Technical colleges teach robot programming on a bench-sized training table. Students pick up pegs, put them into holes and work within arm's reach of the machine. A maker of such tables sells them to schools and labs from a catalogue. It needs a six-axis collaborative robot arm with an electric two-finger gripper, 2,000 a year.

The arm must stop when it meets a person. It must also hold its pose when the supply is cut. A school technician should be able to exchange a joint with hand tools. Rooms are dusty, and drinks get spilled.

The maker machines and assembles precision drives. Each arm is built by one fitter without alignment fixtures. Costly dies and moulds pay only for pieces needed more than 5,000 times a year.

| Target | Value |
|---|---|
| Reach, shoulder axis to last wrist centre | 886.5 mm |
| Payload at the tool flange, gripper included | 5 kg |
| Gripped pieces, dry | round, 12 to 30 mm, up to 2.5 kg |
| Travel of each joint | at least ±150° |
| Speed of each joint | at least 130°/s |
| Drop of the tool flange when the supply is cut at rest | at most 30 mm |
| Supply, from an existing control box | arm: 48 V DC, 200 W typical, CAN bus; gripper: 24 V DC, RS-485 |
| Protection | IP54 |
| Mass with gripper | at most 30 kg, for two people to lift |
| Foot with its connector, without the plug | within a 200 mm circle |
| Table | four M8 threads on a 150 mm circle; two 6 mm pins on the same circle, 75° either side of the rear |
| Tool flange | ISO 9409-1-50-4-M6 |
| Exchange of a joint | within 1 hour |
| Build cost | at most €6,000 |

---

**What the shoulder has to lift**

The worst pose is the arm stretched level, with the tool turned outward. I put the payload's centre 60 mm in front of the tool flange, which is 969 mm from the shoulder. With estimated link masses, the moment is 9.81 × (10 × 0.204 + 3.6 × 0.66 + 1.5 × 0.784 + 1.5 × 0.84 + 0.6 × 0.89 + 5 × 0.969) = 120 N·m. The first wrist joint sees about 11 N·m. The base joint turns about a vertical axis and only accelerates the arm.

**Layout**

The links are 408 and 376 mm, and the wrist adds 102.5 mm. That makes 886.5 mm.

| Choice | Alternative | Why it loses |
|---|---|---|
| Two joint sizes, three of each | One large size throughout | Each wrist joint gains about 2.5 kg: 3 × 2.5 × 0.8 × 9.81 = 59 N·m more at the shoulder, 179 in all |
| Forearm 121.5 mm beside the upper arm | Both in one plane | Folded to 150°, the axes are 75 mm apart at 150 mm from the elbow; the tube radii add up to 81 mm |
| Strain wave gears | Planetary gears | 5 arcmin of backlash is 1.3 mm at full reach, too much for pegs |
| Contact sensed from motor current | A torque sensor in each joint | Six more sensors against the cost limit |

Side by side, the two tubes pass with 121.5 − 43 − 38.1 = 40 mm between them.

**Motor and ratio**

The large motor gives 1.4 N·m and 3,050 rpm. Speed and torque leave little choice of ratio:

- 101:1 needs 120 / (101 × 0.75) = 1.58 N·m, which is too much.
- 161:1 gives 114°/s, which is too slow.
- 121:1 needs 1.32 N·m and gives 151°/s.

The 0.75 is an assumed gear efficiency. With it the large motor gives its joint 1.4 × 121 × 0.75 = 127 N·m, less than the 133 N·m rating below.

| Axis | Needs | Joint rated / peak | Speed |
|---|---|---|---|
| Base | no gravity load | 133 / 207 N·m | 150°/s |
| Shoulder | 120 N·m | 133 / 207 N·m | 150°/s |
| Elbow | about 51 N·m | 133 / 207 N·m | 150°/s |
| Wrists 1 to 3 | 11 N·m or less | 13.5 / 34 N·m | 180°/s |

The wrist motors give 0.25 N·m, through 101:1. Each gear unit brings its own crossed roller bearing, which carries the link. The supplier must confirm its moment rating.

**Holding the pose without current**

A friction brake would need a magnet that pulls about 100 N off its linings. I use a sprung pin that rises between the eight teeth of a star on the motor shaft. Once the motor has taken the load off the pin, its solenoid only has to overcome a light spring.

The star is clamped between two dry linings, so it slips and softens the shock on the gear. In a large joint it slips at 2 × 0.3 × 99 N × 20.83 mm × 121 = 150 N·m, or 200 N·m at a friction of 0.4. Both lie above the 120 N·m load. But when the arm drives the gear, friction adds to the clutch: the star may slip only at 200 / 0.75 = 267 N·m, over the gear's 207 N·m peak (42 over 34 N·m in a small joint). A softer spring would lengthen the fall, so linings with a narrower spread of friction must be found, or the gear's supplier must allow this torque for rare stops.

The price is a small fall. One tooth pitch is 45° / 121 = 0.37° at the joint.

**Couplings that a technician can open**

Screws in outside lugs would widen every joint by two screw heads. Instead, hexagon screws wait in the port. The output flange passes over their heads through keyholes, twists 7° (large) or 10° (small), and is tightened through a 5 mm spanner lane. A radial M3 screw fixes the angle.

A large coupling has twelve M4 screws on a 100 mm circle: 4 × 207 / (12 × 0.1) = 690 N on the most loaded at peak torque. At 2.8 N·m each is preloaded to about 3.5 kN. The ten M3 screws at the forearm tube are worse off: up to 4 × 207 / (10 × 0.062) = 1,335 N against about 2 kN. A sliding ring and a rubber band then close the lane. At the forearm tube there is no room for a ring to slide, so two half rings close each groove.

**Links between the joints**

The upper tube is 86 mm across with a 4.9 mm wall. At peak torque its turned ends see 207,000 / 18,500 = 11 MPa, so stiffness sets the diameter. Two collars are bonded to it. A cast bend turns the forearm square to the elbow axis, and dowels set the joint axes parallel.

**Materials and processes**

| Pieces | Material | Process | What it asks of the shape |
|---|---|---|---|
| Housings, caps (6,000 of each size) | A380 | die casting | 3 mm housing walls, draft; gear and motor seats bored from the front in one set-up |
| Base, forearm bend (2,000) | A356 | sand casting | thick flanges for threads |
| Output and end flanges | 7075-T6 | turning, milling | 5 mm keyhole plate |
| Tubes, collars | 6061-T6 | turning from tube | stock bores |
| Bearing plates, brake covers, cable tubes, tool parts | 6061-T6 | turning | seats cut in one set-up |
| Fingers | 6061-T6 | milling | one profile from flat bar |
| Motor shafts | 42CrMo4 | turning, grinding | steps rise from both ends |
| Brake hubs; pins | C45; 16MnCr5 | turning | keyed hub, hardened pin |
| Brake stars, preload rings | spring steel | laser cutting | flat |
| Sliding rings, band seats | acetal | injection moulding | slight draft |
| Bands, bushes, grommets | NBR | rubber moulding | stretched or squeezed in place |
| Cap gaskets | NBR | die cutting | 2 mm, squeezed to 1.6 |
| Pin springs | spring steel | coiling | closed ends |
| Drive and tool boards | FR4 | etching, reflow soldering | round; drive boards notched for wires and pillars |

Gears, frameless motors, bearings, seals, solenoids, encoders, sockets, screws and the gripper are bought.

**Wires through turning joints**

Slip rings are needless for limited travel. Two power and two bus wires run through each hollow axis. They are gripped at both ends, so ±175° of twist is spread over about 143 mm in a large joint and 109 mm in a small one.

The gripper speaks RS-485, for which the tool socket has no lines. Its cable therefore runs outside, under three straps and through a clamp. It can snag, even on a student's hand, so each loop needs a plug that pulls apart under a light tug. That need is missed: the plug must hold against the pull of a swinging loop and part before it hurts a hand. This force has to be worked out, and so has the way each plug is held on the arm. The gripper must then hold its piece without current, which its supplier must confirm.

**Gripping**

The fingers have 120° vees, 18 mm wide. These centre rounds from 9 mm (fingers closed) to 36 mm (contact at the vee's edge). At 140 N and a friction of 0.2 they hold 2 × 140 × 0.2 = 56 N. A 2.5 kg piece weighs 25 N.

**Assembly and service**

1. Bond the stator into the housing. Press in the front plate and bolt on the gear.
2. Build rotor, rear plate and brake aside. Press the shaft into the gear from behind. Turned spigots centre the shaft, so no alignment fixture is needed.
3. Add solenoid, encoders, output flange, cable tube and board.
4. Bond the tubes to their end pieces.
5. Couple the arm upward from the base, feeding the wires through each joint first.
6. Plug in the boards, close the caps, and fit gripper and cable.

For service, the cap comes off, the wires are unplugged, and the couplings are opened with a 5.5 or 7 mm spanner. Caps, locating screws and collars take hexagon keys, and the ties that grip the wires are cut and renewed.

**Check against the brief**

| Target | Verdict |
|---|---|
| Reach | Met: 886.5 mm |
| Payload 5 kg | To be tested: 120 of 127 N·m at the shoulder, or 1.32 of 1.4 N·m at its motor; a gear efficiency below 0.71 would call for a stronger motor |
| Gripped pieces | Size met: 9 to 36 mm. Weight to be tested: 56 N of friction against 25 N |
| Travel | Met: ±175°; the controller bars poses where links meet each other or the table, such as the elbow beyond about 164° or the shoulder beyond about 98° (estimates) |
| Speed | Met: 150 and 180°/s against 130°/s |
| Drop at most 30 mm | To be tested: tooth pitch in shoulder, elbow and wrist gives 6 + 3.3 + 1.1 = 10.4 mm, and clutch slip adds to it. Worn linings hold 0.92 × 150 = 138 N·m, which gives 6 × 90 / (138 − 90) = 11.3 mm in the shoulder, where gear friction leaves 0.75 × 120 = 90 N·m, and about 2 mm in the others. That makes 24 mm; four teeth per star would give 48. The pin must catch in the first gap, and a gear efficiency above 0.85 would bring the drop past 30 mm |
| Stop on contact | To be tested; motor current is a coarser sense than torque sensors, so the speeds that keep a contact within the force limits of ISO/TS 15066 have to be worked out first |
| Supply voltages and buses | Met: 48 V and CAN for the arm, 24 V and RS-485 for the gripper |
| 200 W typical | To be tested |
| IP54 | To be tested: gaskets, shaft seals and bands; the faces of foot, collars and tool ring have no seal in the model yet and need gaskets or sealant; the ratings of the bought gripper and of the cable's plugs must be confirmed |
| Mass | Met: 25.2 of 30 kg |
| Foot | Met: the connector reaches 91 mm from the axis, within the circle's 100 mm radius |
| Table and tool flange | Met: four M8 bolts and two 6 mm pin holes on 150 mm, the pins 75° either side of the socket; four M6 threads on 50 mm |
| Joint exchange in 1 hour | To be tested |
| Cost | Not costed: quotes and work times must be added up against the €6,000 before release; served by two joint sizes used three times each, current sensing and sand-cast low-volume pieces |

The weakest spots are the shoulder motor's margin and the brake. A stop from full speed stresses a large star's tooth to an estimated 1,200 MPa, against a yield of about 1,400. That and the solenoid's starting force need tests first. A broken tooth could drop the arm on a student, so when the supply fails in motion, the drive boards must slow the motors to a tenth of full speed before the pins rise, which cuts the stress to about 120 MPa. The 23 mm gap between two of eight teeth leaves 13 mm beside a large pin. This then takes 13 ms to pass, and the pin's spring needs about 10; at half speed the pin would skip. Each board needs an energy store for this. That need is missed: the store's size, its room on the board and a path for the braking energy without the control box have to be worked out. Without it the pins skip when the supply fails in fast motion, and the arm can fall. The output encoder's chip and the coil of the tool board's 24 V converter must be checked against their data sheets before boards are ordered.

The model that follows still lacks the drive boards' energy stores, the cable plugs and the seals at foot, collars and tool ring. It can't be released before they are in and, besides the tests named above, three more are passed: the drop with worn linings and warm gears, a supply cut at full speed and a tug at each plug.

design.py (build123d, millimetres) builds the pieces and their assembly, and ends with product, the parts list, where each made piece names the folder of its shop programs. Its other words: bodies: what moves as one, the first standing still; joins: how the copies of a body hold; joints: a tree, each at 0 in the pose drawn; holds_by: the pair that keeps a setting, or hand, or load; couples: gears, screws, belts and cables; followers: pushed along until they touch; springs: their two ends; order: each copy with the way it comes from, and how far; show: about six seconds of the product at work; stands: false if it is held, hung or bolted down; mounted: what a wall, door or bench holds; part_of: the larger machine; yearly: how many are made in a year; spec: the ratings, loads, sizes and flows of such a product; drives: what moves each axis; tools: tool points with their payload; unit: two parts of one bought reducer or screw; harnesses: wires and cables with their ends, holds and runs, cut to length. Part 1 of 3:

FILE: design.py
"""Six-axis collaborative arm, 5 kg payload and 886.5 mm reach, with an electric parallel gripper."""

from dataclasses import dataclass
from functools import cache
from math import acos, asin, cos, degrees, dist, radians, sin, tan
from types import SimpleNamespace

from build123d import *


# ---------------------------------------------------------------- Axes
SHOULDER_HEIGHT = 122
UPPER_ARM = 408
FOREARM = 376
FOREARM_BACK = 121.5  # from the upper arm's axis back to the forearm's
TOOL_FACE = 94  # from the last wrist centre
POSE = (-77, 7, -52, -90, -91, -35)  # from the upright zero
TRAVEL = 175  # each way, limited by the controller
AXES = ("base", "shoulder", "elbow", "wrist 1", "wrist 2", "wrist 3")

# ---------------------------------------------------------------- Fits and threads
EDGE = 0.4  # lead-in chamfer on turned edges
SLIP = 0.04  # play of a spigot, off the shaft
PORT_PLAY = 0.1  # of a flange in its port
COVER_PLAY = 0.15  # of the rear plate's rim in the brake cover
REGISTER = 0.02  # play of the gear in the housing
PRESS = 0.01  # interference of bearings
PLATE_PRESS = 0.05  # of the bearing plates' short spigots, which so centre the shaft without play; their screws draw them in
HUB_PRESS = 0.03
REAM_STOCK, REAM_RUN_OUT = 0.2, 0.6  # the drill is so much smaller, and goes so much deeper
BOND = 0.1  # play of a bonded seat
DRAFT = 1.5
PITCH = {2: 0.4, 2.5: 0.45, 3: 0.5, 4: 0.7, 6: 1, 8: 1.25}
FINE = 1  # pitch of the M8 connector (IEC 61076-2-104) and of the solenoids' noses
DOWEL = 3  # clocks each bonded tube end
CLEAR = {2: 2.4, 2.5: 2.9, 3: 3.4, 4: 4.5, 6: 6.6, 8: 9}
HEAD = {2: 3.8, 2.5: 4.5, 3: 5.5, 4: 7, 6: 10, 8: 13}  # ISO 4762 heads; also across the flats of ISO 4017 M3 and M4
WASHER = {3: (6, 0.6), 4: (8, 0.8)}  # ISO 10673 type S, captive on the coupling screws
KEY = {2: 1.5, 2.5: 2, 3: 2.5, 4: 3, 6: 5, 8: 6}

# ---------------------------------------------------------------- Sizes that both joint modules share
COUPLING = 11  # from a housing's shoulder to the rim of the next port
RECESS = 5  # depth of a port's centring recess, and thickness of the keyhole plate in it
KEY_SLOT_PLAY = 0.2  # of a coupling screw in its slot
SPANNER_GAP = 5  # the lane for an open-ended spanner 4 thick
NOSE_LIP = COUPLING - SPANNER_GAP  # the sliding ring is pushed back over this lip to open the lane
BAND_WIDTH, BAND_FREE = 5.2, 6
RING_WIDTH = 5.75
RING_THICK = 1.5
FLANGE_LIP = 1.3
PORT_RIM = 2.5
PORT_THREAD = 7.3
PORT_RIB = 2
LOCATOR = 3.4  # from a port's rim to its radial M3 locating screw
RIM_SLANT = 13
RIM_BEAD = 1.2
ARCH_FOOT = 0.5  # from the shoulder to the lowest point of the arched step
WALL = 3
RIM_GASKET, GASKET_SQUEEZED = 2, 1.6  # 40 Shore
CAP_TAPER = 3
CAP_BEAD, CAP_LIP, CAP_PLAY = 2.4, 1, 0.3  # the lip holds the gasket and overlaps the housing's bead
CAP_BOSS = 2.5  # metal under a cap screw's head
FACE_GROOVE = 0.5  # depth of the vee round an output flange's gear screws
PLATE_LIP = 1.5
TRACK_RELIEF = 0.06  # the front bearing slips over the seal's track
NOSE_LEAD, TRACK_LEAD, LEAD_ANGLE = 0.5, 0.3, 25  # height and slope of the cones that open the seals' lips
PRELOAD_GAP = 0.8  # room of the wave washer
PLATE_SPIGOT = 2
STAR_TEETH, STAR_AT = 8, 57.5  # drawn with the middle of a gap over the pin
STAR_PLAY = 0.3  # of the laser-cut rings and the linings on the brake hub
LINING, LINING_WEAR, HUB_FLANGE = 0.8, 0.5, 1.5
KEY_LENGTH = 8
BRAKE_STROKE, PIN_CLEAR = 3, 0.5  # the released pin lies so far under the star
PIN_PLAY, PIN_CROWN, PIN_VENT, PIN_EDGE = 0.03, 2, 1, 0.3
SOLENOID_END = 2  # its pole and its back stop
SOLENOID_OHMS, SOLENOID_PULL, SOLENOID_HOLD = 15, 50, 0.25  # its coil, the milliseconds of full 12 V that drive it out, and the amperes that hold it
BOARD_THICK = 1.6
OUTPUT_RING, OUTPUT_RING_GAP = 2.5, 1.3  # the output encoder ring, and its distance under the board
BUSH_DOME, BUSH_NECK, BUSH_NECK_D = 2, 3.5, 5.6  # the head of a wire bush or grommet
BUSH_SQUEEZE = 0.5  # on the diameter: of the shank in its hole, and of the neck under its tie
TIE_WIDTH, TIE_THICK, TIE_HEAD = 2.5, 1, 3.4
TIE_AT = BUSH_DOME + BUSH_NECK / 2
MOTOR_LEADS_AT, SOLENOID_AT, READER_AT = 90, 215, 330  # degrees from the port


def polar(radius, angle):
    return (radius * cos(radians(angle)), radius * sin(radians(angle)))


def evenly(count, first=0):
    return [first + 360 * k / count for k in range(count)]


def pairs(count, apart):
    return [angle + side * apart / 2 for angle in evenly(count) for side in (-1, 1)]


def circle(diameter, angles):
    return [polar(diameter / 2, angle) for angle in angles]


class Module(SimpleNamespace):
    """One size of joint. Z is its axis and points to the cap; the side port points along X from the origin."""

    __hash__ = object.__hash__

    def __init__(m, **sizes):
        super().__init__(**sizes)
        m.spigot_d = m.port_d - 2 * PORT_RIM
        m.lip_d = m.port_d - 2 * RING_THICK
        m.room_d = m.barrel_d - 2 * WALL
        m.sleeve_bore = m.stator_d - 2
        m.shaft_bore = m.tube_d + 1
        m.track_d = m.journal - TRACK_RELIEF
        m.guide_d = m.pin_d + 2
        m.pin_length = m.guide + 0.5
        m.motor_ring = m.neck_d  # the brake cover lifts off over it
        m.rib_angles = evenly(m.gear_screws, 180 / m.gear_screws)
        m.step = m.nose + COUPLING + m.port  # to the axis of the next module
        # Levels along the axis, from the output to the cap.
        m.z_mate = -m.nose - COUPLING
        m.z_face = m.z_mate - RECESS
        m.z_spline = m.z_mate + SPANNER_GAP
        m.z_flange_back = m.z_spline + 1.5  # its collar centres on the circular spline
        m.z_inner_ring = m.z_spline + m.spline_w
        m.z_outer_ring = m.z_inner_ring + 1
        m.z_hat = m.z_outer_ring + m.gear_w
        m.z_rollers = m.z_hat - m.gear_w / 2 + 1
        m.z_plate = m.z_hat + m.hat_w
        m.z_seat = m.z_plate + m.plate
        m.z_wave = m.z_spline + 0.5
        m.z_wave_back = m.z_wave + m.spline_w + 4
        m.z_nose_seal = m.z_face + 3
        m.z_shaft_front = m.z_nose_seal + 0.3
        m.z_shaft_nose = m.z_nose_seal + m.seal_w + 0.4
        m.z_clip_room = m.z_wave - m.clip_t - 0.4
        m.z_seal = m.z_plate + PLATE_LIP
        m.z_washer_seat = m.z_seal + m.seal_w + 0.5
        m.z_front_bearing = m.z_washer_seat + PRELOAD_GAP
        m.z_stack_back = m.z_stack + m.stack
        m.z_deck = m.z_stack_back + m.winding + 3
        m.z_cover = m.z_deck + m.plate
        m.z_hub = m.z_cover + 1 - PLATE_LIP
        m.z_rear_bearing = m.z_hub - m.bearing_w
        m.z_bearing_boss = m.z_rear_bearing - m.snap_t - 1.5
        m.z_sleeve = m.z_hub + 0.4
        m.z_star_top = m.z_cover_top - m.cover_plate - 1.5
        m.z_star = m.z_star_top - m.star_t
        m.z_preload_ring = m.z_star - LINING - m.star_t
        m.z_slip_spring = m.z_preload_ring - m.spring_fitted
        m.z_pin_top = m.z_star - PIN_CLEAR
        m.z_guide_top = m.z_star - LINING
        m.z_pin_floor = m.z_guide_top - m.guide - REAM_RUN_OUT
        m.pin_spring_fitted = m.z_pin_top - PIN_CROWN - m.z_pin_floor
        m.z_neck = m.z_star_top + LINING + HUB_FLANGE
        m.z_motor_ring = m.z_cover_top + 1
        m.z_hub_end = m.z_motor_ring + 4
        m.z_tube_bearing = m.z_hub_end - m.tube_bearing_w
        m.z_shaft_end = m.z_tube_bearing - 1
        m.z_key = m.z_shaft_end - 1.5 - KEY_LENGTH / 2
        m.z_board = m.z_cover_top + m.spacer
        m.z_board_top = m.z_board + BOARD_THICK
        m.z_output_ring = m.z_board - OUTPUT_RING_GAP - OUTPUT_RING
        m.z_tube_end = m.z_output_ring + OUTPUT_RING - 0.3
        m.z_pillar_top = m.z_cover_top + m.pillar
        m.inner_spots = [(-5, -m.inner_spacers), (5, -m.inner_spacers)]


SMALL = Module(
    name="Small", barrel_d=78, port_d=76, nose=43, port=48.5, rim=31, top=60, blend=4, arch=20,
    screw=3, coupling_circle=62, coupling_angles=[a for a in evenly(12) if a % 180], keyhole=7, twist=10, spanner_room=16.2, tightened=1.2,
    spoke=6, spoke_angles=evenly(12), rib_rings=(12.5, 26), window=12, window_to=21,
    pillar=28, pillar_spots=circle(62, evenly(3, 60)), cap_wall=2.2, cap_flare=7, cap_flat=23, cap_slope=22,
    groove_circle=52.8, spline_circle=44, spline_angles=pairs(3, 36), tube_flange=28, tube_circle=22.5,
    # Strain wave gear, size 14
    gear_size=14, ratio=101, gear_d=70, gear_w=14, gear_circle=64, gear_screws=8, gear_screw=25, hat_w=2.5,
    spline_d=50, spline_w=6, cup_d=36, roller_circle=54, roller=4, rollers=30,
    # Motor and its shaft
    stator_d=52, stator_bore=30, slots=12, poles=14, z_stack=-12, stack=14, winding=4, rotor_bore=20,
    bearing="6803", journal=17, bearing_d=26, bearing_w=5, bearing_preload=40, snap_groove=26.8, snap_t=1.2, plate=3,
    seal_d=23, nose_d=13, nose_seal_d=19, seal_w=3,
    seat_d=15, wave_press=0.02, flats=14, clip_groove=14.3, clip_t=1, hub_bore=16, key=2, key_sunk=1.2,
    tube_d=10, tube_bore=8, tube_bearing="6800", tube_bearing_d=19, tube_bearing_w=5, bush_bore=2.1,
    # Brake and encoders
    sleeve_d=22, sleeve_flats=20, sleeve_groove=21, lining_d=30, neck_d=26, ring_seat=22, star_t=1.21, star_ring=33, star_tip=41, tooth=2.5, tooth_flank=5,
    spring_d=27, spring_free=6.5, spring_fitted=2.5, spring_rate=7.5,
    z_cover_top=26, cover_room=52, cover_plate=3, cover_screw=25, cover_angles=(22.5, 112.5, 247.5, 337.5), notch_r=27.5,
    pin_r=20.5, pin_d=6, pin_bore=3.3, guide=10, pin_spring_d=3, pin_spring_wire=0.2, pin_spring_coils=20, pin_spring_free=16,
    solenoid_r=22, solenoid_d=11, solenoid_h=12, solenoid_thread=6, solenoid_force=0.4, plunger_d=5, rod_d=1.5,
    output_ring=30, reader_chip="iC-MU", pole_width=1.28, chip_r=11.2,
    board_d=68, board_hole=6, spacer=15, spacer_spots=circle(58, (40, 140)), inner_spacers=20, plug_room=(7, 1.5),
    plugs={"J1": (17, 0, 0), "J2": (-21, 0, 90), "J3": (22, -11, 90), "J4": (-15, -12, 45), "J5": (0, 28.5, 270), "J6": (-19, 11, 270), "J7": (20.5, 11, 270)},
    rated=13.5, peak=34, speed=180, motor="0.25 Nm, 0.6 Nm peak, 3050 rpm, 80 W", motor_amps=2.5,
)
LARGE = Module(
    name="Large", barrel_d=118, port_d=116, nose=61, port=68.5, rim=47, top=78, blend=3, arch=29,
    screw=4, coupling_circle=100, coupling_angles=evenly(12, 15), keyhole=8.6, twist=7, spanner_room=19.8, tightened=2.8,
    spoke=7, spoke_angles=evenly(12, 15), rib_rings=(18, 43), window=14, window_to=36,
    pillar=35, pillar_spots=circle(92, evenly(4, 45)), cap_wall=2.5, cap_flare=13, cap_flat=40, cap_slope=18,
    groove_circle=88, spline_circle=77, spline_angles=evenly(12), tube_flange=43, tube_circle=36,
    # Strain wave gear, size 25
    gear_size=25, ratio=121, gear_d=110, gear_w=20, gear_circle=102, gear_screws=12, gear_screw=35, hat_w=3,
    spline_d=85, spline_w=10, cup_d=62, roller_circle=89, roller=5, rollers=36,
    # Motor and its shaft
    stator_d=90, stator_bore=54, slots=18, poles=16, z_stack=-18, stack=24, winding=6, rotor_bore=34,
    bearing="6806", journal=30, bearing_d=42, bearing_w=7, bearing_preload=80, snap_groove=43.2, snap_t=1.5, plate=5,
    seal_d=37, nose_d=24, nose_seal_d=32, seal_w=4,
    seat_d=28, wave_press=0.03, flats=26, clip_groove=26.6, clip_t=1.5, hub_bore=28, key=3, key_sunk=1.8,
    tube_d=20, tube_bore=16, tube_bearing="6804", tube_bearing_d=32, tube_bearing_w=7, bush_bore=3.6,
    # Brake and encoders
    sleeve_d=35, sleeve_flats=32.6, sleeve_groove=33, lining_d=48, neck_d=40, ring_seat=36, star_t=1.9, star_ring=52, star_tip=63, tooth=2.5, tooth_flank=7.5,
    spring_d=42, spring_free=10, spring_fitted=3.4, spring_rate=15,
    z_cover_top=37, cover_room=80, cover_plate=4, cover_screw=30, cover_angles=(15, 105, 255, 345), notch_r=44,
    pin_r=32, pin_d=10, pin_bore=5.5, guide=12, pin_spring_d=5, pin_spring_wire=0.3, pin_spring_coils=14, pin_spring_free=20,
    solenoid_r=34, solenoid_d=16, solenoid_h=16, solenoid_thread=10, solenoid_force=1.2, plunger_d=7, rod_d=2.5,
    output_ring=35, reader_chip="iC-MU150", pole_width=1.5, chip_r=13.5,
    board_d=104, board_hole=10, spacer=20, spacer_spots=circle(92, (28, 152)), inner_spacers=30, plug_room=(10, 5.5),
    plugs={"J1": (29, 0, 0), "J2": (-36, 0, 0), "J3": (35, -14, 90), "J4": (-20, -14, 45), "J5": (0, 46, 270), "J6": (-28, 14, 270), "J7": (23, 16, 270)},
    rated=133, peak=207, speed=150, motor="1.4 Nm, 3 Nm peak, 3050 rpm, 450 W", motor_amps=9,
)
MODULES = (LARGE, LARGE, LARGE, SMALL, SMALL, SMALL)

# ---------------------------------------------------------------- Cap faces
FIN_PITCH, FIN_GROOVE, FIN_DEPTH = 5.5, 3, 1.8
PLAQUE = (26, 72)
SCREW_ISLAND, ISLAND_DRAFT = 13, 5  # the fins stop at the plaque and round each screw
PLATEAU_D, PLATEAU_STEP = 69, 2.5

# ---------------------------------------------------------------- Base; its X points to the socket
BASE_D, BASE_FLANGE = 172, 22
BASE_LEDGE = 2  # the neck stands out round the first band
BASE_EDGE = 0.5
TABLE_TOP = 9.5  # the bolts reach this far into the table, and their tips lie at z = 0
BASE_BORE = 86
BASE_HEIGHT = SHOULDER_HEIGHT + LARGE.z_mate
BASE_CIRCLE, BASE_PINS = 150, (75, 285)
BOSS_FACE, BOSS_WIDTH, BOSS_HEIGHT = 74, 40, 39.5  # at the socket's seat
BOSS_FLARE, BOSS_SLOPE, BOSS_LEAN = 10, 10, 5  # it widens and rises toward the neck, and its sides lean in
BOSS_ROUND, BOSS_BLEND = 2.5, 2
SOCKET_Z, SOCKET_HOLE, SOCKET_FLANGE, SOCKET_PITCH = 21, 22, 33, 26
SOCKET_GASKET, SOCKET_LIFT = 1, 0.8  # free and squeezed

# ---------------------------------------------------------------- Upper arm and forearm
UPPER_TUBE_D, COLLAR_HEIGHT, COLLAR_NECK, COLLAR_SKIRT = 86, 29, 92, 7
COLLAR_ANGLES = pairs(4, 30)
UPPER_TUBE_BORE, UPPER_TUBE_SEAT, COLLAR_BORE = 76.2, 84, 69.85  # both bores are those of the stock tube
COLLAR_DOWEL, COLLAR_DOWEL_AT, COLLAR_DOWEL_PROUD = 10, (-40, 0), 5.5
UPPER_TUBE = UPPER_ARM - 2 * LARGE.port
BEND_START = FOREARM_BACK + LARGE.z_mate  # the bend's large rim, from the forearm's axis
BEND_END = 73  # its small rim, from the elbow's axis
BEND_STRAIGHT = 6
BEND_WALL, BEND_FLANGE, BEND_MOUTHS = 4.5, 16, (80, 44)
FOREARM_TUBE_D = 76.2
FOREARM_TUBE_BORE, FOREARM_TUBE_SEAT, FOREARM_PLUG = 66.7, 69, 20
FOREARM_GAP = 5.4  # under the band at each end of the tube
FOREARM_TUBE = FOREARM - SMALL.port - BEND_END - 2 * FOREARM_GAP
END_NECK, END_BORE = SMALL.coupling_circle - SMALL.spanner_room, 32
BAND_SEAT_WALL, BAND_SEAT_PLAY, BAND_SEAT_SPLIT = 1.8, 0.1, 1  # the split has room for the gate's scar
END_DOWEL, FOREARM_KEYWAY = 6, 36.2  # the keyway's floor, from the axis
STRAP_WIDTH, STRAP_THICK, UPPER_STRAPS, FOREARM_STRAP = 22, 1.5, (119, 275), 205
UPPER_CABLE_AT, FOREARM_CABLE_AT = 225, 230  # where the gripper cable lies under the straps
CLAMP_AT, CLAMP_Z = 180, -5  # the cable's clamp on the first housing, opposite the shoulder
CLAMP_PAD, CLAMP_WALL, CLAMP_WIDTH, CLAMP_SQUEEZE = 25, 2, 10, 0.2

# ---------------------------------------------------------------- Tool end, in the last module's coordinates
TOOL_RING, TOOL_RING_BORE, TOOL_SCREW_CIRCLE = 10, 47, 64
TOOL_ROOM, TOOL_FLOOR = 56, 13
Z_TOOL_BODY = SMALL.z_mate - TOOL_RING
Z_TOOL_FLOOR = TOOL_FLOOR - TOOL_FACE
TOOL_BOSS_D, TOOL_BOSS, TOOL_CIRCLE, TOOL_RECESS = 63, 6.5, 50, 31.5  # ISO 9409-1-50-4-M6
TOOL_SOCKET_Z = -71.5
TOOL_BOARD_D, TOOL_SPACER = 53, 3
TOOL_PLUGS = {"J1": (0, 21, 270), "J2": (0, -19, 90), "J3": (-7, 0, 180)}  # x, y and the way each mouth faces
TOOL_BOARD_SPOTS = circle(44, (0, 115, 245))

# ---------------------------------------------------------------- Gripper; Z runs out from the tool face, the jaws slide along X
ADAPTER = 10
GRIPPER_TURN = 60  # of the gripper on its adapter
GRIPPER_D, GRIPPER_DRUM, GRIPPER_WAIST, GRIPPER_CASE, GRIPPER_HEAD = 75, 28, 42, 85, 105
GRIPPER_SECTION = (68, 56, 18)
GRIPPER_SPOTS = circle(66, (65, 115, 245, 295))
GRIPPER_CABLE_AT, GRIPPER_CABLE_Z, GRIPPER_CABLE_D = 180, 22, 5.5
GLAND_LENGTH, GLAND_LEAN = 12, 40
JAW = (16, 28, 14)
JAW_SUNK = 13  # in the guide
JAW_BACK = 17  # from the gripping face
JAW_LUG = (5, 8)  # thick and high; the finger is screwed to it
PINION_D = 8
JAW_STROKE, JAW_OPEN = 25, 14  # each jaw
FINGER_TIP, FINGER_WIDTH = 153, 28
FINGER_NECK = (7, 13)  # thick and wide; it is flush with the tip's back and with one of its sides
FINGER_STEP, FINGER_STEP_Z, FINGER_STEP_RISE = 12, 123, 4  # the tip steps inward from the neck, and leaves a window over the jaws
FINGER_BEVEL = (4, 7)
TIP_HOLE, TIP_HOLE_Z = 4, 138
FINGER_CORNER, VEE_WIDTH, VEE_ANGLE = 4.2, 18, 120
VEE_DEPTH = VEE_WIDTH / 2 / tan(radians(VEE_ANGLE / 2))
LAMP_D, LAMP_AT, LAMP_Z = 4, 0, 17


# ================================================================ Features
def level(z, up=1):
    """The plane at height z, looking up or down."""
    return Plane((0, 0, z), x_dir=(1, 0, 0), z_dir=(0, 0, up))


def flank(radius, angle, z):
    """The plane that looks outward from a round wall; its X runs along the axis."""
    return Plane((*polar(radius, angle), z), x_dir=(0, 0, 1), z_dir=(*polar(1, angle), 0))


def steps(start, *lands):
    """(radius, z) corners of a stepped surface from start; each land is (diameter, the z where it ends)."""
    corners = []
    for diameter, end in lands:
        corners += [(diameter / 2, start), (diameter / 2, end)]
        start = end
    return corners


def profile(outside, inside, edge=EDGE):
    """Half section of a turned piece, with its square outer corners chamfered."""
    loop, corners = outside + inside[::-1], []
    for a, b, c in zip(loop[-1:] + loop, loop, loop[1:] + loop[:1]):
        turn = ((b[0] - a[0]) * (c[1] - b[1]) - (b[1] - a[1]) * (c[0] - b[0])) / dist(a, b) / dist(b, c)
        if edge and turn > 0.99 and b[0] > 0 and min(dist(a, b), dist(b, c)) > 2.3 * edge:
            corners += [tuple(q + (p - q) * edge / dist(end, b) for p, q in zip(end, b)) for end in (a, c)]
        else:
            corners.append(b)
    return corners


def half_section(corners):
    with BuildSketch(Plane.XZ) as half:
        Polygon(*corners, align=None)
    return half.sketch


def turned(corners):
    with BuildPart() as piece:
        revolve(half_section(corners), Axis.Z)
    return piece.part


def ring(outer, bore, start, end, edge=0):
    return turned(profile(steps(start, (outer, end)), steps(start, (bore, end)), edge))


@dataclass
class Holes:
    """Like holes in one face. kind: drilled, tapped (d is the thread) or reamed; head: a counterbore (diameter, depth); fine: the pitch, if not coarse."""

    name: str
    face: Plane
    spots: list
    d: float
    depth: float
    kind: str = "drilled"
    through: bool = False
    head: tuple = (0, 0)
    sink: float = 0
    fine: float = 0

    @property
    def pitch(self):
        return self.fine or PITCH[self.d]

    @property
    def tap_drill(self):
        return round(self.d - self.pitch, 2)

    def seats(self, lift=0):
        """Where the heads of their screws bear."""
        return [Location(self.face) * Pos(x, y, lift - self.head[1]) for x, y in self.spots]

    def shape(self):
        wall = steps(-self.depth, (self.d, -self.head[1]))
        if self.kind == "tapped" and not self.through:
            wall = steps(-self.depth - 1.6 * self.pitch, (self.tap_drill, -self.depth)) + wall
        if self.head[1]:
            wall += steps(-self.head[1], (self.head[0], 0))
        if self.sink:
            wall[-1:] = [(self.d / 2, (self.d - self.sink) / 2), (self.sink / 2, 0)]
        hole = turned([(0, wall[0][1]), *wall, (0, 0)])
        return [Location(self.face) * Pos(x, y) * hole for x, y in self.spots]


@dataclass
class Slots:
    """Like round-ended slots in one face, each from centre to centre."""

    name: str
    face: Plane
    ends: list
    width: float
    depth: float
    through: bool = False

    def shape(self):
        with BuildPart() as slots:
            with BuildSketch(self.face):
                for a, b in self.ends:
                    SlotCenterPoint((Vector(a) + Vector(b)) / 2, b, self.width)
            extrude(amount=-self.depth)
        return slots.solids()


def cut(features):
    """Takes holes and slots out of the piece that is being built."""
    for feature in features:
        add(feature.shape(), mode=Mode.SUBTRACT)


def locator_face(m, rim, ledge=0):
    """Where the locating screw enters a port whose rim lies in the given plane."""
    return Plane(Location(rim) * Location(flank(m.port_d / 2 + ledge, 0, -LOCATOR)))


def port_holes(m, rim, floor=None, ledge=0, spot_face=(0, 0)):
    """The threads of a port; floor: its thickness, where they run through."""
    return [
        Holes("coupling threads", rim.offset(-RECESS), circle(m.coupling_circle, m.coupling_angles), m.screw, floor or PORT_THREAD, "tapped", bool(floor)),
        Holes("locating thread", locator_face(m, rim, ledge), [(0, 0)], 3, PORT_RIM + ledge + 0.2, "tapped", True, spot_face),
    ]


def port_recess(m, rim):
    radius = m.spigot_d / 2
    return Location(rim) * turned([(0, -RECESS), (radius, -RECESS), (radius, -EDGE), (radius + EDGE, 0), (0, 0)])


def locator_slot(m, face):
    return Slots("locating slot", face, [((m.port_d / 2 - 6, 0), (m.spigot_d / 2 + 0.5, 0))], 3.1, RECESS - LOCATOR + 1.7)


def keyholes(m, face):
    """Round holes that pass the hexagon heads, the slots that they twist into, and the locating slot."""
    locked = circle(m.coupling_circle, m.coupling_angles)
    free = circle(m.coupling_circle, [a + m.twist for a in m.coupling_angles])
    return [
        Holes("keyholes", face, free, m.keyhole, RECESS + FLANGE_LIP, through=True),
        Slots("keyhole slots", face, list(zip(free, locked)), m.screw + KEY_SLOT_PLAY, RECESS + FLANGE_LIP, True),
        locator_slot(m, face),
    ]


def wire_notches(m, top, depth):
    """Ways past a plate for the link wires and the motor leads."""
    ends = [(polar(m.notch_r + m.window / 2, a), polar(m.notch_r + m.window, a)) for a in (0, MOTOR_LEADS_AT)]
    return Slots("wire notches", level(top), ends, m.window, depth, True)


def rim_plane(m, lift=0):
    return Plane(Pos(0, 0, m.rim + lift) * Rot(0, -RIM_SLANT, 0))


def rim_outline(m, diameter, lift):
    """Where the slanted rim plane cuts a cylinder about the axis."""
    with BuildSketch(rim_plane(m, lift)) as outline:
        Ellipse(diameter / 2 / cos(radians(RIM_SLANT)), diameter / 2, rotation=180)
    return outline.sketch


# ================================================================ Housing and cap
def port_rim(m):
    return flank(m.port, 0, 0)


@cache
def housing_skin(m, stock=0):
    """The T-shaped outside: barrel, blended side port, slimmer nose below an arched step, and the bead at the slanted rim."""
    radius, foot = m.barrel_d / 2, ARCH_FOOT - m.nose
    with BuildPart() as below_arch:
        with BuildSketch(Plane.YZ):
            with BuildLine():
                arch = ThreePointArc((-radius - 1, foot + m.arch), (0, foot), (radius + 1, foot + m.arch))
                Polyline(arch @ 1, (radius + 1, m.z_face), (-radius - 1, m.z_face), arch @ 0)
            make_face()
        extrude(amount=radius + 1, both=True)
        add(ring(m.barrel_d + 1, m.port_d, m.z_face, 0), mode=Mode.INTERSECT)
    with BuildPart() as skin:
        with Locations((0, 0, m.z_mate)):
            Cylinder(radius, m.top - m.z_mate, rotation=(0, 0, 180), align=(Align.CENTER, Align.CENTER, Align.MIN))
        with BuildSketch(port_rim(m).offset(stock)):
            Circle(m.port_d / 2)
        extrude(amount=-m.port - stock)
        fillet(skin.edges().filter_by(GeomType.BSPLINE), m.blend)
        add(below_arch.part, mode=Mode.SUBTRACT)
        split(bisect_by=level(-m.nose - stock), keep=Keep.TOP)
        loft([rim_outline(m, m.barrel_d + grow, lift) for grow, lift in ((-1, -7), (2 * RIM_BEAD, -1.5), (2 * RIM_BEAD, 1))], ruled=True)
        split(bisect_by=rim_plane(m), keep=Keep.BOTTOM)
    return skin.part


def sector_pocket(inner, outer, span, rib, depth, corner):
    """A drafted pocket down from z = 0, between two ribs that stand span degrees apart."""
    with BuildPart() as pocket:
        with BuildSketch() as mouth:
            Circle(outer)
            Circle(inner, mode=Mode.SUBTRACT)
            apex = Vector(0, rib / 2 / sin(radians(span / 2)))
            Polygon(apex, apex + polar(2 * outer, 90 - span / 2), apex + polar(2 * outer, 90 + span / 2), align=None, mode=Mode.INTERSECT)
            fillet(mouth.vertices(), corner)
        extrude(amount=-depth, taper=DRAFT)
    return Rot(0, 0, span / 2 - 90) * pocket.part


@cache
def port_pockets(m):
    """The rooms between the port's rings and spokes; their floor is the barrel."""
    hub, middle = m.rib_rings
    outer, span, depth = m.spigot_d / 2 - 0.8, 360 / len(m.spoke_angles), 0.65 * m.port
    inner_pocket = sector_pocket(hub + PORT_RIB / 2, middle - PORT_RIB / 2, span, PORT_RIB, depth, 1.6)
    outer_pocket = sector_pocket(middle + PORT_RIB / 2, outer, span, m.spoke, depth, 1.6 if m is SMALL else 3.5)
    with BuildPart() as pockets:
        mouth = port_rim(m).offset(1 - RECESS)
        add([Location(mouth) * Rot(0, 0, angle) * pocket for angle in m.spoke_angles for pocket in (inner_pocket, outer_pocket)])
        with BuildSketch(mouth):
            Circle(hub - PORT_RIB / 2)
        extrude(amount=-depth, taper=DRAFT)
        Cylinder(m.barrel_d / 2 - 0.3, 2 * m.top, rotation=(0, 0, 180), mode=Mode.SUBTRACT)
    return pockets.part


@cache
def rear_room(m):
    """The room behind the motor, the pockets between the stator sleeve's ribs, and the notch for the motor leads"""
    floor, radius = m.z_deck + 0.6, m.room_d / 2
    pocket = sector_pocket(m.stator_d / 2 + WALL, radius - 0.3, 360 / m.gear_screws, m.screw + 3, floor - m.z_seat - WALL, 1.6)
    with BuildPart() as room:
        with BuildSketch(level(floor)):
            Circle(radius)
        extrude(amount=m.top - floor, taper=-1)
        add([Pos(0, 0, floor) * Rot(0, 0, angle) * pocket for angle in m.rib_angles])
        with BuildSketch(level(floor)):
            with Locations(polar(m.stator_d / 2 + 1, MOTOR_LEADS_AT)):
                Rectangle(m.window - 3, 9)
        extrude(amount=m.z_stack_back + 0.5 - floor, taper=3)
    return room.part


def housing_bore(m):
    """Gear seat, stator bore and the rear plate's seat, all cut from the front"""
    seat, stator = m.gear_d / 2, m.stator_d / 2 + BOND / 2
    return [(seat + EDGE, -m.nose - NOSE_LIP), (seat, EDGE - m.nose - NOSE_LIP), (seat, m.z_seat), (stator + EDGE, m.z_seat),
            (stator, m.z_seat + EDGE), (stator, m.z_stack_back), *steps(m.z_stack_back, (m.sleeve_bore, m.z_deck + 1))]


def nose_lip(m):
    end, radius = -m.nose - NOSE_LIP, m.lip_d / 2
    return [(radius - EDGE / 2, end), (radius, end + EDGE / 2), (radius, -m.nose)]


def housing_features(m):
    return [
        Holes("gear threads", level(m.z_seat, -1), circle(m.gear_circle, m.rib_angles), m.screw, 2 * m.screw + 1, "tapped"),
        Holes("cover threads", level(m.z_deck), circle(m.gear_circle, m.cover_angles), m.screw, 10.5, "tapped"),
        *port_holes(m, port_rim(m)),
        Slots("wire window", port_rim(m).offset(-RECESS), [((0, 0), (m.window_to - m.window / 2 + 3, 0))], m.window, m.port - RECESS - m.room_d / 2 + 2, True),
    ]


def make_housing(m):
    with BuildPart() as housing:
        add(housing_skin(m))
        revolve(half_section([(0, -m.nose - NOSE_LIP), *nose_lip(m), (0, -m.nose)]), Axis.Z)
        add(rear_room(m), mode=Mode.SUBTRACT)
        add(ring(m.room_d - 1, 0, m.z_deck, m.z_deck + 1), mode=Mode.SUBTRACT)
        revolve(half_section([(0, -m.nose - NOSE_LIP), *housing_bore(m), (0, m.z_deck + 1)]), Axis.Z, mode=Mode.SUBTRACT)
        add(port_recess(m, port_rim(m)), mode=Mode.SUBTRACT)
        add(port_pockets(m), mode=Mode.SUBTRACT)
        cut(housing_features(m))
    return housing.part


def cap_dome(m, side=0, crown=0):
    """The cap's tapered body with a facet on each side; side and crown take the walls off it."""
    top, foot = m.top - crown, m.rim - m.barrel_d / 4

    def wall(z):
        return (m.barrel_d / 2 - side - (z - m.rim) * tan(radians(CAP_TAPER)), z)

    with BuildPart() as dome:
        with BuildSketch(Plane.XZ) as half:
            if m is SMALL:  # a raised plateau inside a narrow ledge
                ledge, plateau = top - PLATEAU_STEP, PLATEAU_D / 2 - side
                edge = [wall(ledge), (plateau + 0.5, ledge), (plateau, top)]
            else:
                edge = [wall(top)]
            Polygon((0, foot), wall(foot), *edge, (0, top), align=None)
            fillet([v for v in half.vertices() if v.X > 1 and v.Y > m.rim], 1.2 if m is SMALL else 3)
        revolve(axis=Axis.Z)
        for way in (1, -1):
            split(bisect_by=Plane(Pos(0, way * m.cap_flat, top) * Rot(-way * m.cap_slope, 0, 0)), keep=Keep.BOTTOM)
    return dome.part


def fin_grooves(m):
    with BuildPart() as grooves:
        with BuildSketch(Plane.XZ):
            with Locations((0, m.top - FIN_DEPTH)), GridLocations(FIN_PITCH, 0, 18, 1):
                Trapezoid(FIN_GROOVE, FIN_DEPTH, 80, rotation=180, align=(Align.CENTER, Align.MAX))
        extrude(amount=m.barrel_d / 2, both=True)
        with BuildSketch(level(m.top)):
            Circle(m.barrel_d / 2)
        extrude(amount=-FIN_DEPTH, mode=Mode.INTERSECT)
        with BuildSketch(level(m.top)):
            SlotOverall(PLAQUE[1], PLAQUE[0], rotation=90)
            with Locations(m.pillar_spots):
                Circle(SCREW_ISLAND / 2)
        extrude(amount=-FIN_DEPTH - 1, taper=-ISLAND_DRAFT, mode=Mode.SUBTRACT)
    return grooves.part


@cache
def cap_skin(m):
    with BuildPart() as skin:
        add(cap_dome(m))
        bead = ((2 * CAP_BEAD + 0.1, -CAP_LIP - 0.5), (2 * CAP_BEAD - 0.1, 3), (-2, m.cap_flare))
        loft([rim_outline(m, m.barrel_d + grow, lift) for grow, lift in bead], ruled=True)
        split(bisect_by=rim_plane(m, -CAP_LIP), keep=Keep.TOP)
        with BuildSketch(level(m.z_pillar_top + CAP_BOSS)):
            for spot in m.pillar_spots:
                if m is SMALL:  # notches, open to the side
                    SlotCenterPoint(Vector(spot) * 1.2, spot, 8)
                else:
                    with Locations(spot):
                        Circle(4.2)
        extrude(amount=6, taper=-5, mode=Mode.SUBTRACT)
        if m is LARGE:
            add(fin_grooves(m), mode=Mode.SUBTRACT)
    return skin.part


@cache
def cap_room(m):
    """The hollow and the gasket's rebate, less the bosses that stand on the pillars, with their screw holes."""
    with BuildPart() as room:
        add(cap_dome(m, m.cap_wall, m.cap_wall if m is SMALL else FIN_DEPTH + 2))
        rebate = m.barrel_d + 2 * RIM_BEAD + CAP_PLAY
        loft([rim_outline(m, rebate + 0.2, -CAP_LIP - 0.5), rim_outline(m, rebate, GASKET_SQUEEZED)], ruled=True)
        with BuildSketch(level(m.z_pillar_top)):
            for spot in m.pillar_spots:
                SlotCenterPoint(Vector(spot) * 1.2, spot, 12)
        extrude(amount=6, taper=-5, mode=Mode.SUBTRACT)
        with BuildSketch(level(m.z_pillar_top)):
            with Locations(m.pillar_spots):
                Circle(CLEAR[m.screw] / 2 + 0.1)
        extrude(amount=CAP_BOSS, taper=2)
    return room.part


def make_cap(m):
    with BuildPart() as cap:
        add(cap_skin(m))
        add(cap_room(m), mode=Mode.SUBTRACT)
    return cap.part


def gasket_axes(m):
    """Half axes of the gasket's outer and inner edge."""
    return [(r / cos(radians(RIM_SLANT)), r) for r in (m.barrel_d / 2 + RIM_BEAD, m.barrel_d / 2 - 2.1)]


def make_cap_gasket(m):
    with BuildPart() as gasket:
        with BuildSketch():
            outer, inner = gasket_axes(m)
            Ellipse(*outer)
            Ellipse(*inner, mode=Mode.SUBTRACT)
        extrude(amount=RIM_GASKET)
    return gasket.part


# ================================================================ Output side of a joint
def machined(corners, features=()):
    """A turned piece with its holes and slots."""
    with BuildPart() as piece:
        revolve(half_section(corners), Axis.Z)
        cut(features)
    return piece.part


def output_flange_profile(m):
    """Spigot and keyhole plate, the lip that centres the sliding ring, and the hub."""
    return profile(
        steps(m.z_face, (m.spigot_d - PORT_PLAY, m.z_mate + EDGE), (m.lip_d - 0.1, m.z_mate + FLANGE_LIP), (m.spline_d + 3, m.z_flange_back)),
        steps(m.z_face, (m.tube_flange, m.z_face + 2), (m.tube_d + 1.2, m.z_nose_seal), (m.nose_seal_d, m.z_clip_room), (m.seat_d + 12, m.z_spline), (m.spline_d, m.z_flange_back)))


def output_flange_features(m):
    face = level(m.z_face, -1)
    return [
        Holes("gear screw holes", face, circle(m.spline_circle, m.spline_angles), CLEAR[m.screw], m.z_spline - m.z_face, through=True, head=(HEAD[m.screw] + 1, m.screw + 1)),
        Holes("cable tube threads", face.offset(-2), circle(m.tube_circle, evenly(4, 45)), 2, 3.7, "tapped"),  # blind, to keep the grease in
        *keyholes(m, face),
    ]


def spanner_bays(m):
    """Through lip and hub, down to the level of the port's rim: room for the spanner's head to swing round each coupling screw"""
    ends = zip(circle(m.lip_d, m.coupling_angles), circle(m.coupling_circle, m.coupling_angles))
    return Slots("spanner bays", level(m.z_flange_back), list(ends), m.spanner_room, m.z_flange_back - m.z_mate)


def make_output_flange(m):
    groove = m.groove_circle / 2
    with BuildPart() as flange:
        revolve(half_section(output_flange_profile(m)), Axis.Z)
        revolve(half_section([(groove - FACE_GROOVE, m.z_face), (groove + FACE_GROOVE, m.z_face), (groove, m.z_face + FACE_GROOVE)]), Axis.Z, mode=Mode.SUBTRACT)
        cut([*output_flange_features(m), spanner_bays(m)])
    return flange.part


def cable_tube_profile(m):
    return profile(
        steps(m.z_face + 0.1, (m.tube_flange - SLIP, m.z_face + 2), (m.tube_d - REGISTER, m.z_output_ring), (m.tube_d - 0.6, m.z_tube_end)),
        steps(m.z_face + 0.1, (m.tube_bore, m.z_tube_end)), 0.2)


def cable_tube_features(m):
    return [Holes("screw holes", level(m.z_face + 0.1, -1), circle(m.tube_circle, evenly(4, 45)), CLEAR[2], 1.9, through=True, sink=4.5)]


def make_cable_tube(m):
    return machined(cable_tube_profile(m), cable_tube_features(m))


def rubber_bush(m, dome_d, shank):
    """A dome on z = 0 and a neck for the cable tie, over a shank of the given lands. Drawn free, in 60 Shore rubber: the bore is smaller than the four wires."""
    top, radius = BUSH_DOME + BUSH_NECK, dome_d / 2
    with BuildPart() as bush:
        with BuildSketch(Plane.XZ):
            with BuildLine():
                dome = RadiusArc((radius, EDGE), (BUSH_NECK_D / 2, BUSH_DOME), -dome_d * dome_d / 14)
                Polyline(dome @ 1, (BUSH_NECK_D / 2, top), (m.bush_bore / 2, top), (m.bush_bore / 2, shank[0][1]), *shank, (radius, 0), dome @ 0)
            make_face()
        revolve(axis=Axis.Z)
        ends = bush.edges().filter_by(GeomType.CIRCLE).group_by(Axis.Z)
        chamfer([*ends[0], ends[-1].sort_by(SortBy.RADIUS)[0]], EDGE)
    return bush.part


def make_wire_bush(m):
    """Grips the wires in the mouth of the cable tube, and turns with the output."""
    return rubber_bush(m, m.tube_bore + 2, steps(-4, (m.tube_bore + BUSH_SQUEEZE, 0)))


def make_wire_grommet(m):
    """Buttons into the drive board and grips the wires there, so that they twist along the tube and their ends lie still."""
    return rubber_bush(m, m.board_hole + 4, steps(-BOARD_THICK - 1, (m.board_hole + 1.5, -BOARD_THICK), (m.board_hole + BUSH_SQUEEZE, 0)))


def make_wire_tie():
    """Drawn pulled tight, into the rubber."""
    radius = (BUSH_NECK_D - BUSH_SQUEEZE) / 2
    with BuildPart() as tie:
        Cylinder(radius + TIE_THICK, TIE_WIDTH)
        with Locations((BUSH_NECK_D / 2 + TIE_HEAD / 2, 0)):
            Box(TIE_HEAD, TIE_HEAD, TIE_HEAD)
        Hole(radius)
    return tie.part


def sliding_ring_profile(m):
    inner, outer, lean = m.lip_d / 2 + 0.1, m.port_d / 2, 0.1
    return [(inner, 0), (outer + lean, 0), (outer, RING_WIDTH), (inner + lean, RING_WIDTH)]


def make_sliding_ring(m):
    return turned(sliding_ring_profile(m))


def band_profile(m):
    """Drawn free, in 40 Shore rubber. It is stretched over its seat and squeezed to BAND_WIDTH, and so presses the sliding ring on the next port's rim."""
    start = (BAND_WIDTH - BAND_FREE) / 2
    return profile(steps(start, (m.port_d + 0.2, start + BAND_FREE)), steps(start, (m.lip_d - 0.6, start + BAND_FREE)), 0)


def make_band(m):
    return turned(band_profile(m))


# ================================================================ Motor shaft, its plates and the brake
def front_plate_profile(m):
    back = m.z_front_bearing + m.bearing_w
    return profile(
        steps(m.z_plate, (m.gear_d - 0.3, m.z_seat), (m.stator_d + BOND + PLATE_PRESS, m.z_seat + PLATE_SPIGOT + EDGE), (m.bearing_d + 5, back)),
        steps(m.z_plate, (m.journal + 2, m.z_seal), (m.seal_d, m.z_washer_seat), (m.bearing_d, back)))


def front_plate_features(m):
    return [Holes("gear screw holes", level(m.z_plate, -1), circle(m.gear_circle, m.rib_angles), CLEAR[m.screw], m.plate, through=True)]


def make_front_plate(m):
    return machined(front_plate_profile(m), front_plate_features(m))


def rear_plate_profile(m):
    """Its bearing lies between a shoulder and a snap ring, and takes the wave generator's thrust both ways. A thick rim carries the brake pin's guide right up to the star."""
    return profile(
        steps(m.z_bearing_boss, (m.bearing_d + 5, m.z_deck - PLATE_SPIGOT), (m.sleeve_bore + PLATE_PRESS, m.z_deck), (m.gear_d, m.z_cover), (m.cover_room - COVER_PLAY, m.z_guide_top)),
        steps(m.z_bearing_boss, (m.bearing_d, m.z_hub), (m.sleeve_d + 1, m.z_cover + 1), (m.lining_d + 1, m.z_guide_top)))


def snap_ring_groove(m):
    return (m.snap_groove, m.z_rear_bearing - m.snap_t - 0.1, m.z_rear_bearing)


def rear_plate_features(m):
    return [
        Holes("screw holes", level(m.z_cover), circle(m.gear_circle, m.cover_angles), CLEAR[m.screw], m.plate, through=True),
        Holes("guide seat", level(m.z_guide_top), [polar(m.pin_r, SOLENOID_AT)], m.guide_d, m.guide, "reamed"),
        wire_notches(m, m.z_cover, m.plate),
    ]


def make_rear_plate(m):
    diameter, start, end = snap_ring_groove(m)
    with BuildPart() as plate:
        revolve(half_section(rear_plate_profile(m)), Axis.Z)
        add(ring(diameter, 0, start, end), mode=Mode.SUBTRACT)
        with Locations((*polar(m.pin_r, SOLENOID_AT), m.z_guide_top)):
            Hole((m.guide_d - REAM_STOCK) / 2, m.z_guide_top - m.z_pin_floor)
        cut(rear_plate_features(m))
    return plate.part


def shaft_lands(m):
    """From the nose back: diameter, where it ends, whether it is ground, and the height of the cone that it starts with.
    The shaft steps up from each end, so that no bearing or seal passes over another's seat."""
    return [
        (m.nose_d, m.z_shaft_nose, True, NOSE_LEAD),
        (m.seat_d - 0.1, m.z_wave - m.clip_t / 2, False, 0),  # finds the wave generator's flats before the press begins
        (m.seat_d + m.wave_press, m.z_wave_back, True, 0),
        (m.track_d, m.z_front_bearing - 0.3, True, TRACK_LEAD),
        (m.journal + PRESS, m.z_front_bearing + m.bearing_w, True, 0),
        (m.rotor_bore - 0.5, m.z_stack, False, 0),
        (m.rotor_bore - SLIP, m.z_stack_back, True, 0),
        (m.rotor_bore + 3, m.z_bearing_boss, False, 0),
        (m.rotor_bore - 0.4, m.z_rear_bearing, False, 0),
        (m.journal + PRESS, m.z_hub - 0.2, True, 0),
        (m.hub_bore + HUB_PRESS, m.z_shaft_end, True, 0),
    ]


def shaft_outlines(m, stock=0):
    """The corners of each land, and whether it is ground."""
    start = m.z_shaft_front
    for diameter, end, ground, lead in shaft_lands(m):
        radius = diameter / 2 + stock * ground
        cone = [(radius - lead, start)] if lead else []
        yield [*cone, (radius, start + lead / tan(radians(LEAD_ANGLE))), (radius, end)], ground
        start = end


def motor_shaft_profile(m, stock=0):
    outside = [corner for corners, _ in shaft_outlines(m, stock) for corner in corners]
    return profile(outside, steps(m.z_shaft_front, (m.shaft_bore, m.z_shaft_end)), 0.2)


def circlip_groove(m):
    """DIN 471 groove: diameter, from, to."""
    return (m.clip_groove, m.z_wave - m.clip_t - 0.1, m.z_wave)


def shaft_flats(m):
    """The two that back up the wave generator's press fit: across, from, to."""
    return (m.flats, m.z_shaft_nose, m.z_wave_back)


def cut_flats(across, start, end, angle=0):
    with Locations((0, 0, (start + end) / 2)), PolarLocations(across / 2 + 2, 2, angle):
        Box(4, across, end - start, mode=Mode.SUBTRACT)


def key_seat(m):
    half = (KEY_LENGTH - m.key) / 2
    return Slots("key seat", flank(m.hub_bore / 2 + 0.1, 0, m.z_key), [((-half, 0), (half, 0))], m.key, m.key_sunk + 0.1)


def make_motor_shaft(m):
    """Both seal tracks are hardened, and plunge-ground without lead to Ra 0.4."""
    with BuildPart() as shaft:
        revolve(half_section(motor_shaft_profile(m)), Axis.Z)
        add(ring(m.journal, *circlip_groove(m)), mode=Mode.SUBTRACT)
        cut_flats(*shaft_flats(m))
        cut([key_seat(m)])
    return shaft.part


def brake_hub_profile(m):
    """A nose that bears on the rear bearing, the sleeve and flange of the slip clutch, and seats for the encoder ring and the cable tube's bearing."""
    return profile(
        steps(m.z_hub, (m.journal + 2.6, m.z_sleeve), (m.sleeve_d, m.z_star_top + LINING), (m.lining_d, m.z_neck), (m.neck_d, m.z_motor_ring), (m.ring_seat - BOND, m.z_hub_end)),
        steps(m.z_hub, (m.hub_bore, m.z_tube_bearing), (m.tube_bearing_d - PRESS, m.z_hub_end)), 0.2)


def hub_groove(m):
    """DIN 471 groove; its place sets the spring's height."""
    start = m.z_slip_spring - m.snap_t
    return (m.sleeve_groove, start, start + m.snap_t + 0.1)


def hub_flats(m):
    """They turn the preload ring, and let it follow the linings' wear."""
    return (m.sleeve_flats, m.z_sleeve, m.z_star - LINING + LINING_WEAR)


def hub_keyway(m):
    """DIN 6885: its floor, from the axis."""
    return m.hub_bore / 2 + m.key - m.key_sunk + 0.2


def cut_keyway(width, floor, start, end):
    with Locations((floor / 2, 0, (start + end) / 2)):
        Box(floor, width, end - start, mode=Mode.SUBTRACT)


def make_brake_hub(m):
    with BuildPart() as hub:
        revolve(half_section(brake_hub_profile(m)), Axis.Z)
        add(ring(m.lining_d, *hub_groove(m)), mode=Mode.SUBTRACT)
        cut_flats(*hub_flats(m), 90)
        cut_keyway(m.key, hub_keyway(m), m.z_hub, m.z_hub_end)
    return hub.part


def star_outline(m):
    """Short teeth on a broad ring. Their hollow flanks nest the pin, and run into the ring without a notch."""
    path = m.star_ring / 2 + m.tooth_flank
    beside = degrees(asin((m.tooth / 2 + m.tooth_flank) / path))
    with BuildLine() as gap:
        CenterArc((0, 0), path, beside, 360 / STAR_TEETH - 2 * beside)
    with BuildSketch() as star:
        Circle(m.star_tip / 2)
        with PolarLocations(0, STAR_TEETH):
            SlotArc(gap.wire(), 2 * m.tooth_flank, mode=Mode.SUBTRACT)
        fillet([v for v in star.vertices() if Vector(v).length > m.star_tip / 2 - 0.01 and abs(v.Y) > 0.01], 0.5)
        Circle((m.sleeve_d + STAR_PLAY) / 2, mode=Mode.SUBTRACT)
    return star.sketch


def make_brake_star(m):
    """Thin, as it is the only piece that the pin stops dead."""
    with BuildPart() as star:
        extrude(star_outline(m), m.star_t)
    return star.part

def make_brake_pin(m):
    """A hardened cup over its spring, with a vent in the crown at z = 0. Without current it rises between the teeth, and its guide takes the blow into the rear plate."""
    with BuildPart() as pin:
        Cylinder((m.pin_d - PIN_PLAY) / 2, m.pin_length, align=(Align.CENTER, Align.CENTER, Align.MAX))
        chamfer(pin.edges().filter_by(GeomType.CIRCLE), PIN_EDGE)
        with Locations(level(-m.pin_length, -1)):
            CounterBoreHole(PIN_VENT / 2, m.pin_bore / 2, m.pin_length - PIN_CROWN)
    return pin.part


def make_pin_spring(m):
    """Drawn as a plain tube. It presses with 0.5 N (large) or 0.26 N on the released pin, and with four times the weight of pin and plunger on the engaged one."""
    return ring(m.pin_spring_d, m.pin_spring_d - 2 * m.pin_spring_wire, 0, m.pin_spring_fitted)


def preload_ring_outline(m):
    with BuildSketch() as bore:
        Circle((m.sleeve_d + STAR_PLAY) / 2)
        Rectangle(m.lining_d, m.sleeve_flats + STAR_PLAY, mode=Mode.INTERSECT)
    with BuildSketch() as washer:
        Circle(m.lining_d / 2)
        add(bore.sketch, mode=Mode.SUBTRACT)
    return washer.sketch


def make_preload_ring(m):
    with BuildPart() as washer:
        extrude(preload_ring_outline(m), m.star_t)
    return washer.part


def brake_cover_profile(m):
    """Its stepped bore runs close round the hub's flange and neck, and keeps brake dust off the encoder."""
    return profile(steps(m.z_cover, (m.gear_d, m.z_cover_top)),
                   steps(m.z_cover, (m.cover_room, m.z_cover_top - m.cover_plate), (m.lining_d + 1, m.z_neck + 0.5), (m.neck_d + 1, m.z_cover_top)))


def reader_spots(m, angle=0):
    return [tuple(Vector(m.motor_ring / 2 + 5.5, side * 6.5).rotate(Axis.Z, angle))[:2] for side in (-1, 1)]


def brake_cover_features(m):
    top, height = level(m.z_cover_top), m.z_cover_top - m.z_cover
    return [
        Holes("screw holes", top, circle(m.gear_circle, m.cover_angles), CLEAR[m.screw], height, through=True),
        Holes("pillar threads", top, m.pillar_spots, m.screw, 8, "tapped"),
        Holes("outer spacer threads", top, m.spacer_spots, 2.5, 5, "tapped"),
        Holes("inner spacer threads", top, m.inner_spots, 2.5, m.cover_plate, "tapped", True),
        Holes("read head threads", top, reader_spots(m, READER_AT), 2, m.cover_plate, "tapped", True),
        Holes("solenoid thread", top, [polar(m.solenoid_r, SOLENOID_AT)], m.solenoid_thread, m.cover_plate, "tapped", True, fine=FINE),
        Slots("room to draw the motor plug", top, [((-4.5, m.plugs["J5"][1] + 0.3), (4.5, m.plugs["J5"][1] + 0.3))], *m.plug_room),
        wire_notches(m, m.z_cover_top, height),
    ]


def make_brake_cover(m):
    return machined(brake_cover_profile(m), brake_cover_features(m))


# ================================================================ Drive board
def drive_board_outline(m):
    """Round, with a hole for the wire grommet and notches for the link wires and the pillars."""
    with BuildSketch() as board:
        Circle(m.board_d / 2)
        Circle(m.board_hole / 2, mode=Mode.SUBTRACT)
        SlotCenterPoint((m.notch_r + m.window, 0), (m.notch_r + m.window / 2, 0), m.window, mode=Mode.SUBTRACT)
        for spot in m.pillar_spots:
            SlotCenterPoint(Vector(spot) * 1.2, spot, HEAD[m.screw] + 2.5, mode=Mode.SUBTRACT)
    return board.sketch


def make_drive_board(m):
    with BuildPart() as board:
        extrude(drive_board_outline(m), BOARD_THICK)
        with Locations(m.spacer_spots + m.inner_spots):
            Hole(2.7 / 2)
    return board.part


# ================================================================ Base
def socket_boss():
    """As cast, with stock on the socket's seat."""
    def half_width(x):
        return BOSS_WIDTH / 2 + (BOSS_FACE - x) * tan(radians(BOSS_FLARE))

    back, front = BASE_BORE / 2 + 2, BOSS_FACE + 4
    with BuildPart() as boss:
        with BuildSketch(level(BASE_FLANGE - 4)):
            Polygon((back, -half_width(back)), (front, -half_width(front)), (front, half_width(front)), (back, half_width(back)), align=None)
        extrude(amount=BASE_HEIGHT - BASE_FLANGE + 4, taper=BOSS_LEAN)
        roof = Plane(Pos(BOSS_FACE, 0, BOSS_HEIGHT) * Rot(0, BOSS_SLOPE, 0))
        split(bisect_by=roof, keep=Keep.BOTTOM)
        fillet(boss.faces().sort_by(Axis.Z)[-1].edges(), BOSS_ROUND)
    return boss.part


def base_casting(stock=0):
    """Flange, neck and the socket's boss, drafted from the foot."""
    lean, neck = tan(radians(DRAFT)), LARGE.port_d / 2 + BASE_LEDGE
    top, boss = BASE_HEIGHT + stock, socket_boss()
    with BuildPart() as casting:
        with BuildSketch(Plane.XZ) as half:
            Polygon((BASE_BORE / 2 - (BASE_HEIGHT + stock) * lean, -stock), (BASE_D / 2 + stock * lean, -stock), (BASE_D / 2 - BASE_FLANGE * lean, BASE_FLANGE),
                    (neck + (BASE_HEIGHT - LOCATOR - 3 - BASE_FLANGE) * lean, BASE_FLANGE), (neck - (LOCATOR + 3 + stock) * lean, top), (BASE_BORE / 2 + stock * lean, top), align=None)
            fillet([v for v in half.vertices() if abs(v.Y - BASE_FLANGE) < 0.01], 3)
        revolve(axis=Axis.Z)
        add(boss)
        fillet([edge for edge in casting.edges() if boss.shell().distance_to(edge @ 0.5) < 0.001 and edge.is_interior], BOSS_BLEND)
    return casting.part


def socket_face():
    return flank(BOSS_FACE, 0, SOCKET_Z)


def socket_spots():
    return [(x * SOCKET_PITCH / 2, y * SOCKET_PITCH / 2) for x in (-1, 1) for y in (-1, 1)]


def base_features():
    return [
        Holes("bolt holes", level(BASE_FLANGE), circle(BASE_CIRCLE, evenly(4, 45)), CLEAR[8], BASE_FLANGE, through=True, head=(14, 1.5)),
        Holes("pin holes", level(BASE_FLANGE), circle(BASE_CIRCLE, BASE_PINS), 6, BASE_FLANGE, "reamed", True, head=(9, 10)),
        Holes("socket hole", socket_face(), [(0, 0)], SOCKET_HOLE, BOSS_FACE - BASE_BORE / 2 + 3, through=True),
        Holes("socket threads", socket_face(), socket_spots(), 3, 7, "tapped"),
        *port_holes(LARGE, level(BASE_HEIGHT), ledge=BASE_LEDGE),
    ]


def base_chamfers():
    """On the foot's rim, its bore and the neck's rim, each from its turned face out past the cast wall."""
    lean = tan(radians(DRAFT))
    bore, neck = BASE_BORE / 2 - BASE_HEIGHT * lean, LARGE.port_d / 2 + BASE_LEDGE - (LOCATOR + 3) * lean
    return [[(radius - out * BASE_EDGE, z), (radius + out * BASE_EDGE, z + up * 2 * BASE_EDGE)]
            for radius, z, out, up in ((BASE_D / 2, 0, 1, 1), (bore, 0, -1, 1), (neck, BASE_HEIGHT, 1, -1))]


def make_base():
    with BuildPart() as base:
        add(base_casting())
        for start, end in base_chamfers():
            revolve(half_section([start, end, (end[0], start[1])]), Axis.Z, mode=Mode.SUBTRACT)
        with Locations((BOSS_FACE, 0, 0)):  # the socket's seat is milled into the flange
            Box(BASE_D / 2, BOSS_WIDTH + 2, BASE_HEIGHT, align=(Align.MIN, Align.CENTER, Align.MIN), mode=Mode.SUBTRACT)
        add(port_recess(LARGE, level(BASE_HEIGHT)), mode=Mode.SUBTRACT)
        cut(base_features())
    return base.part


# ================================================================ Upper arm
def collar_profile():
    """z = 0 is the port's rim. A third number is the radius of the arc that ends at that corner, negative where it is hollow."""
    skirt, neck = LARGE.port_d / 2, COLLAR_NECK / 2
    outside = steps(-RECESS, (LARGE.spigot_d - PORT_PLAY, 0.1), (LARGE.port_d, COLLAR_SKIRT)) + [(skirt - 8, 21), (neck, COLLAR_HEIGHT)]
    corners = profile(outside, steps(-RECESS, (COLLAR_BORE, 0), (UPPER_TUBE_SEAT, COLLAR_HEIGHT)))
    arcs = {outside[-2]: 20, outside[-1]: -12}
    return [(*corner, arcs[corner]) if corner in arcs else corner for corner in corners]


def collar_features():
    return [
        Holes("screw holes", level(COLLAR_HEIGHT), circle(LARGE.coupling_circle, COLLAR_ANGLES), CLEAR[4], COLLAR_HEIGHT + RECESS, through=True, head=(7.6, 20)),
        locator_slot(LARGE, level(-RECESS, -1)),
        Holes("dowel hole", level(-RECESS, -1), [COLLAR_DOWEL_AT], DOWEL - 0.02, RECESS, "reamed", True),
    ]
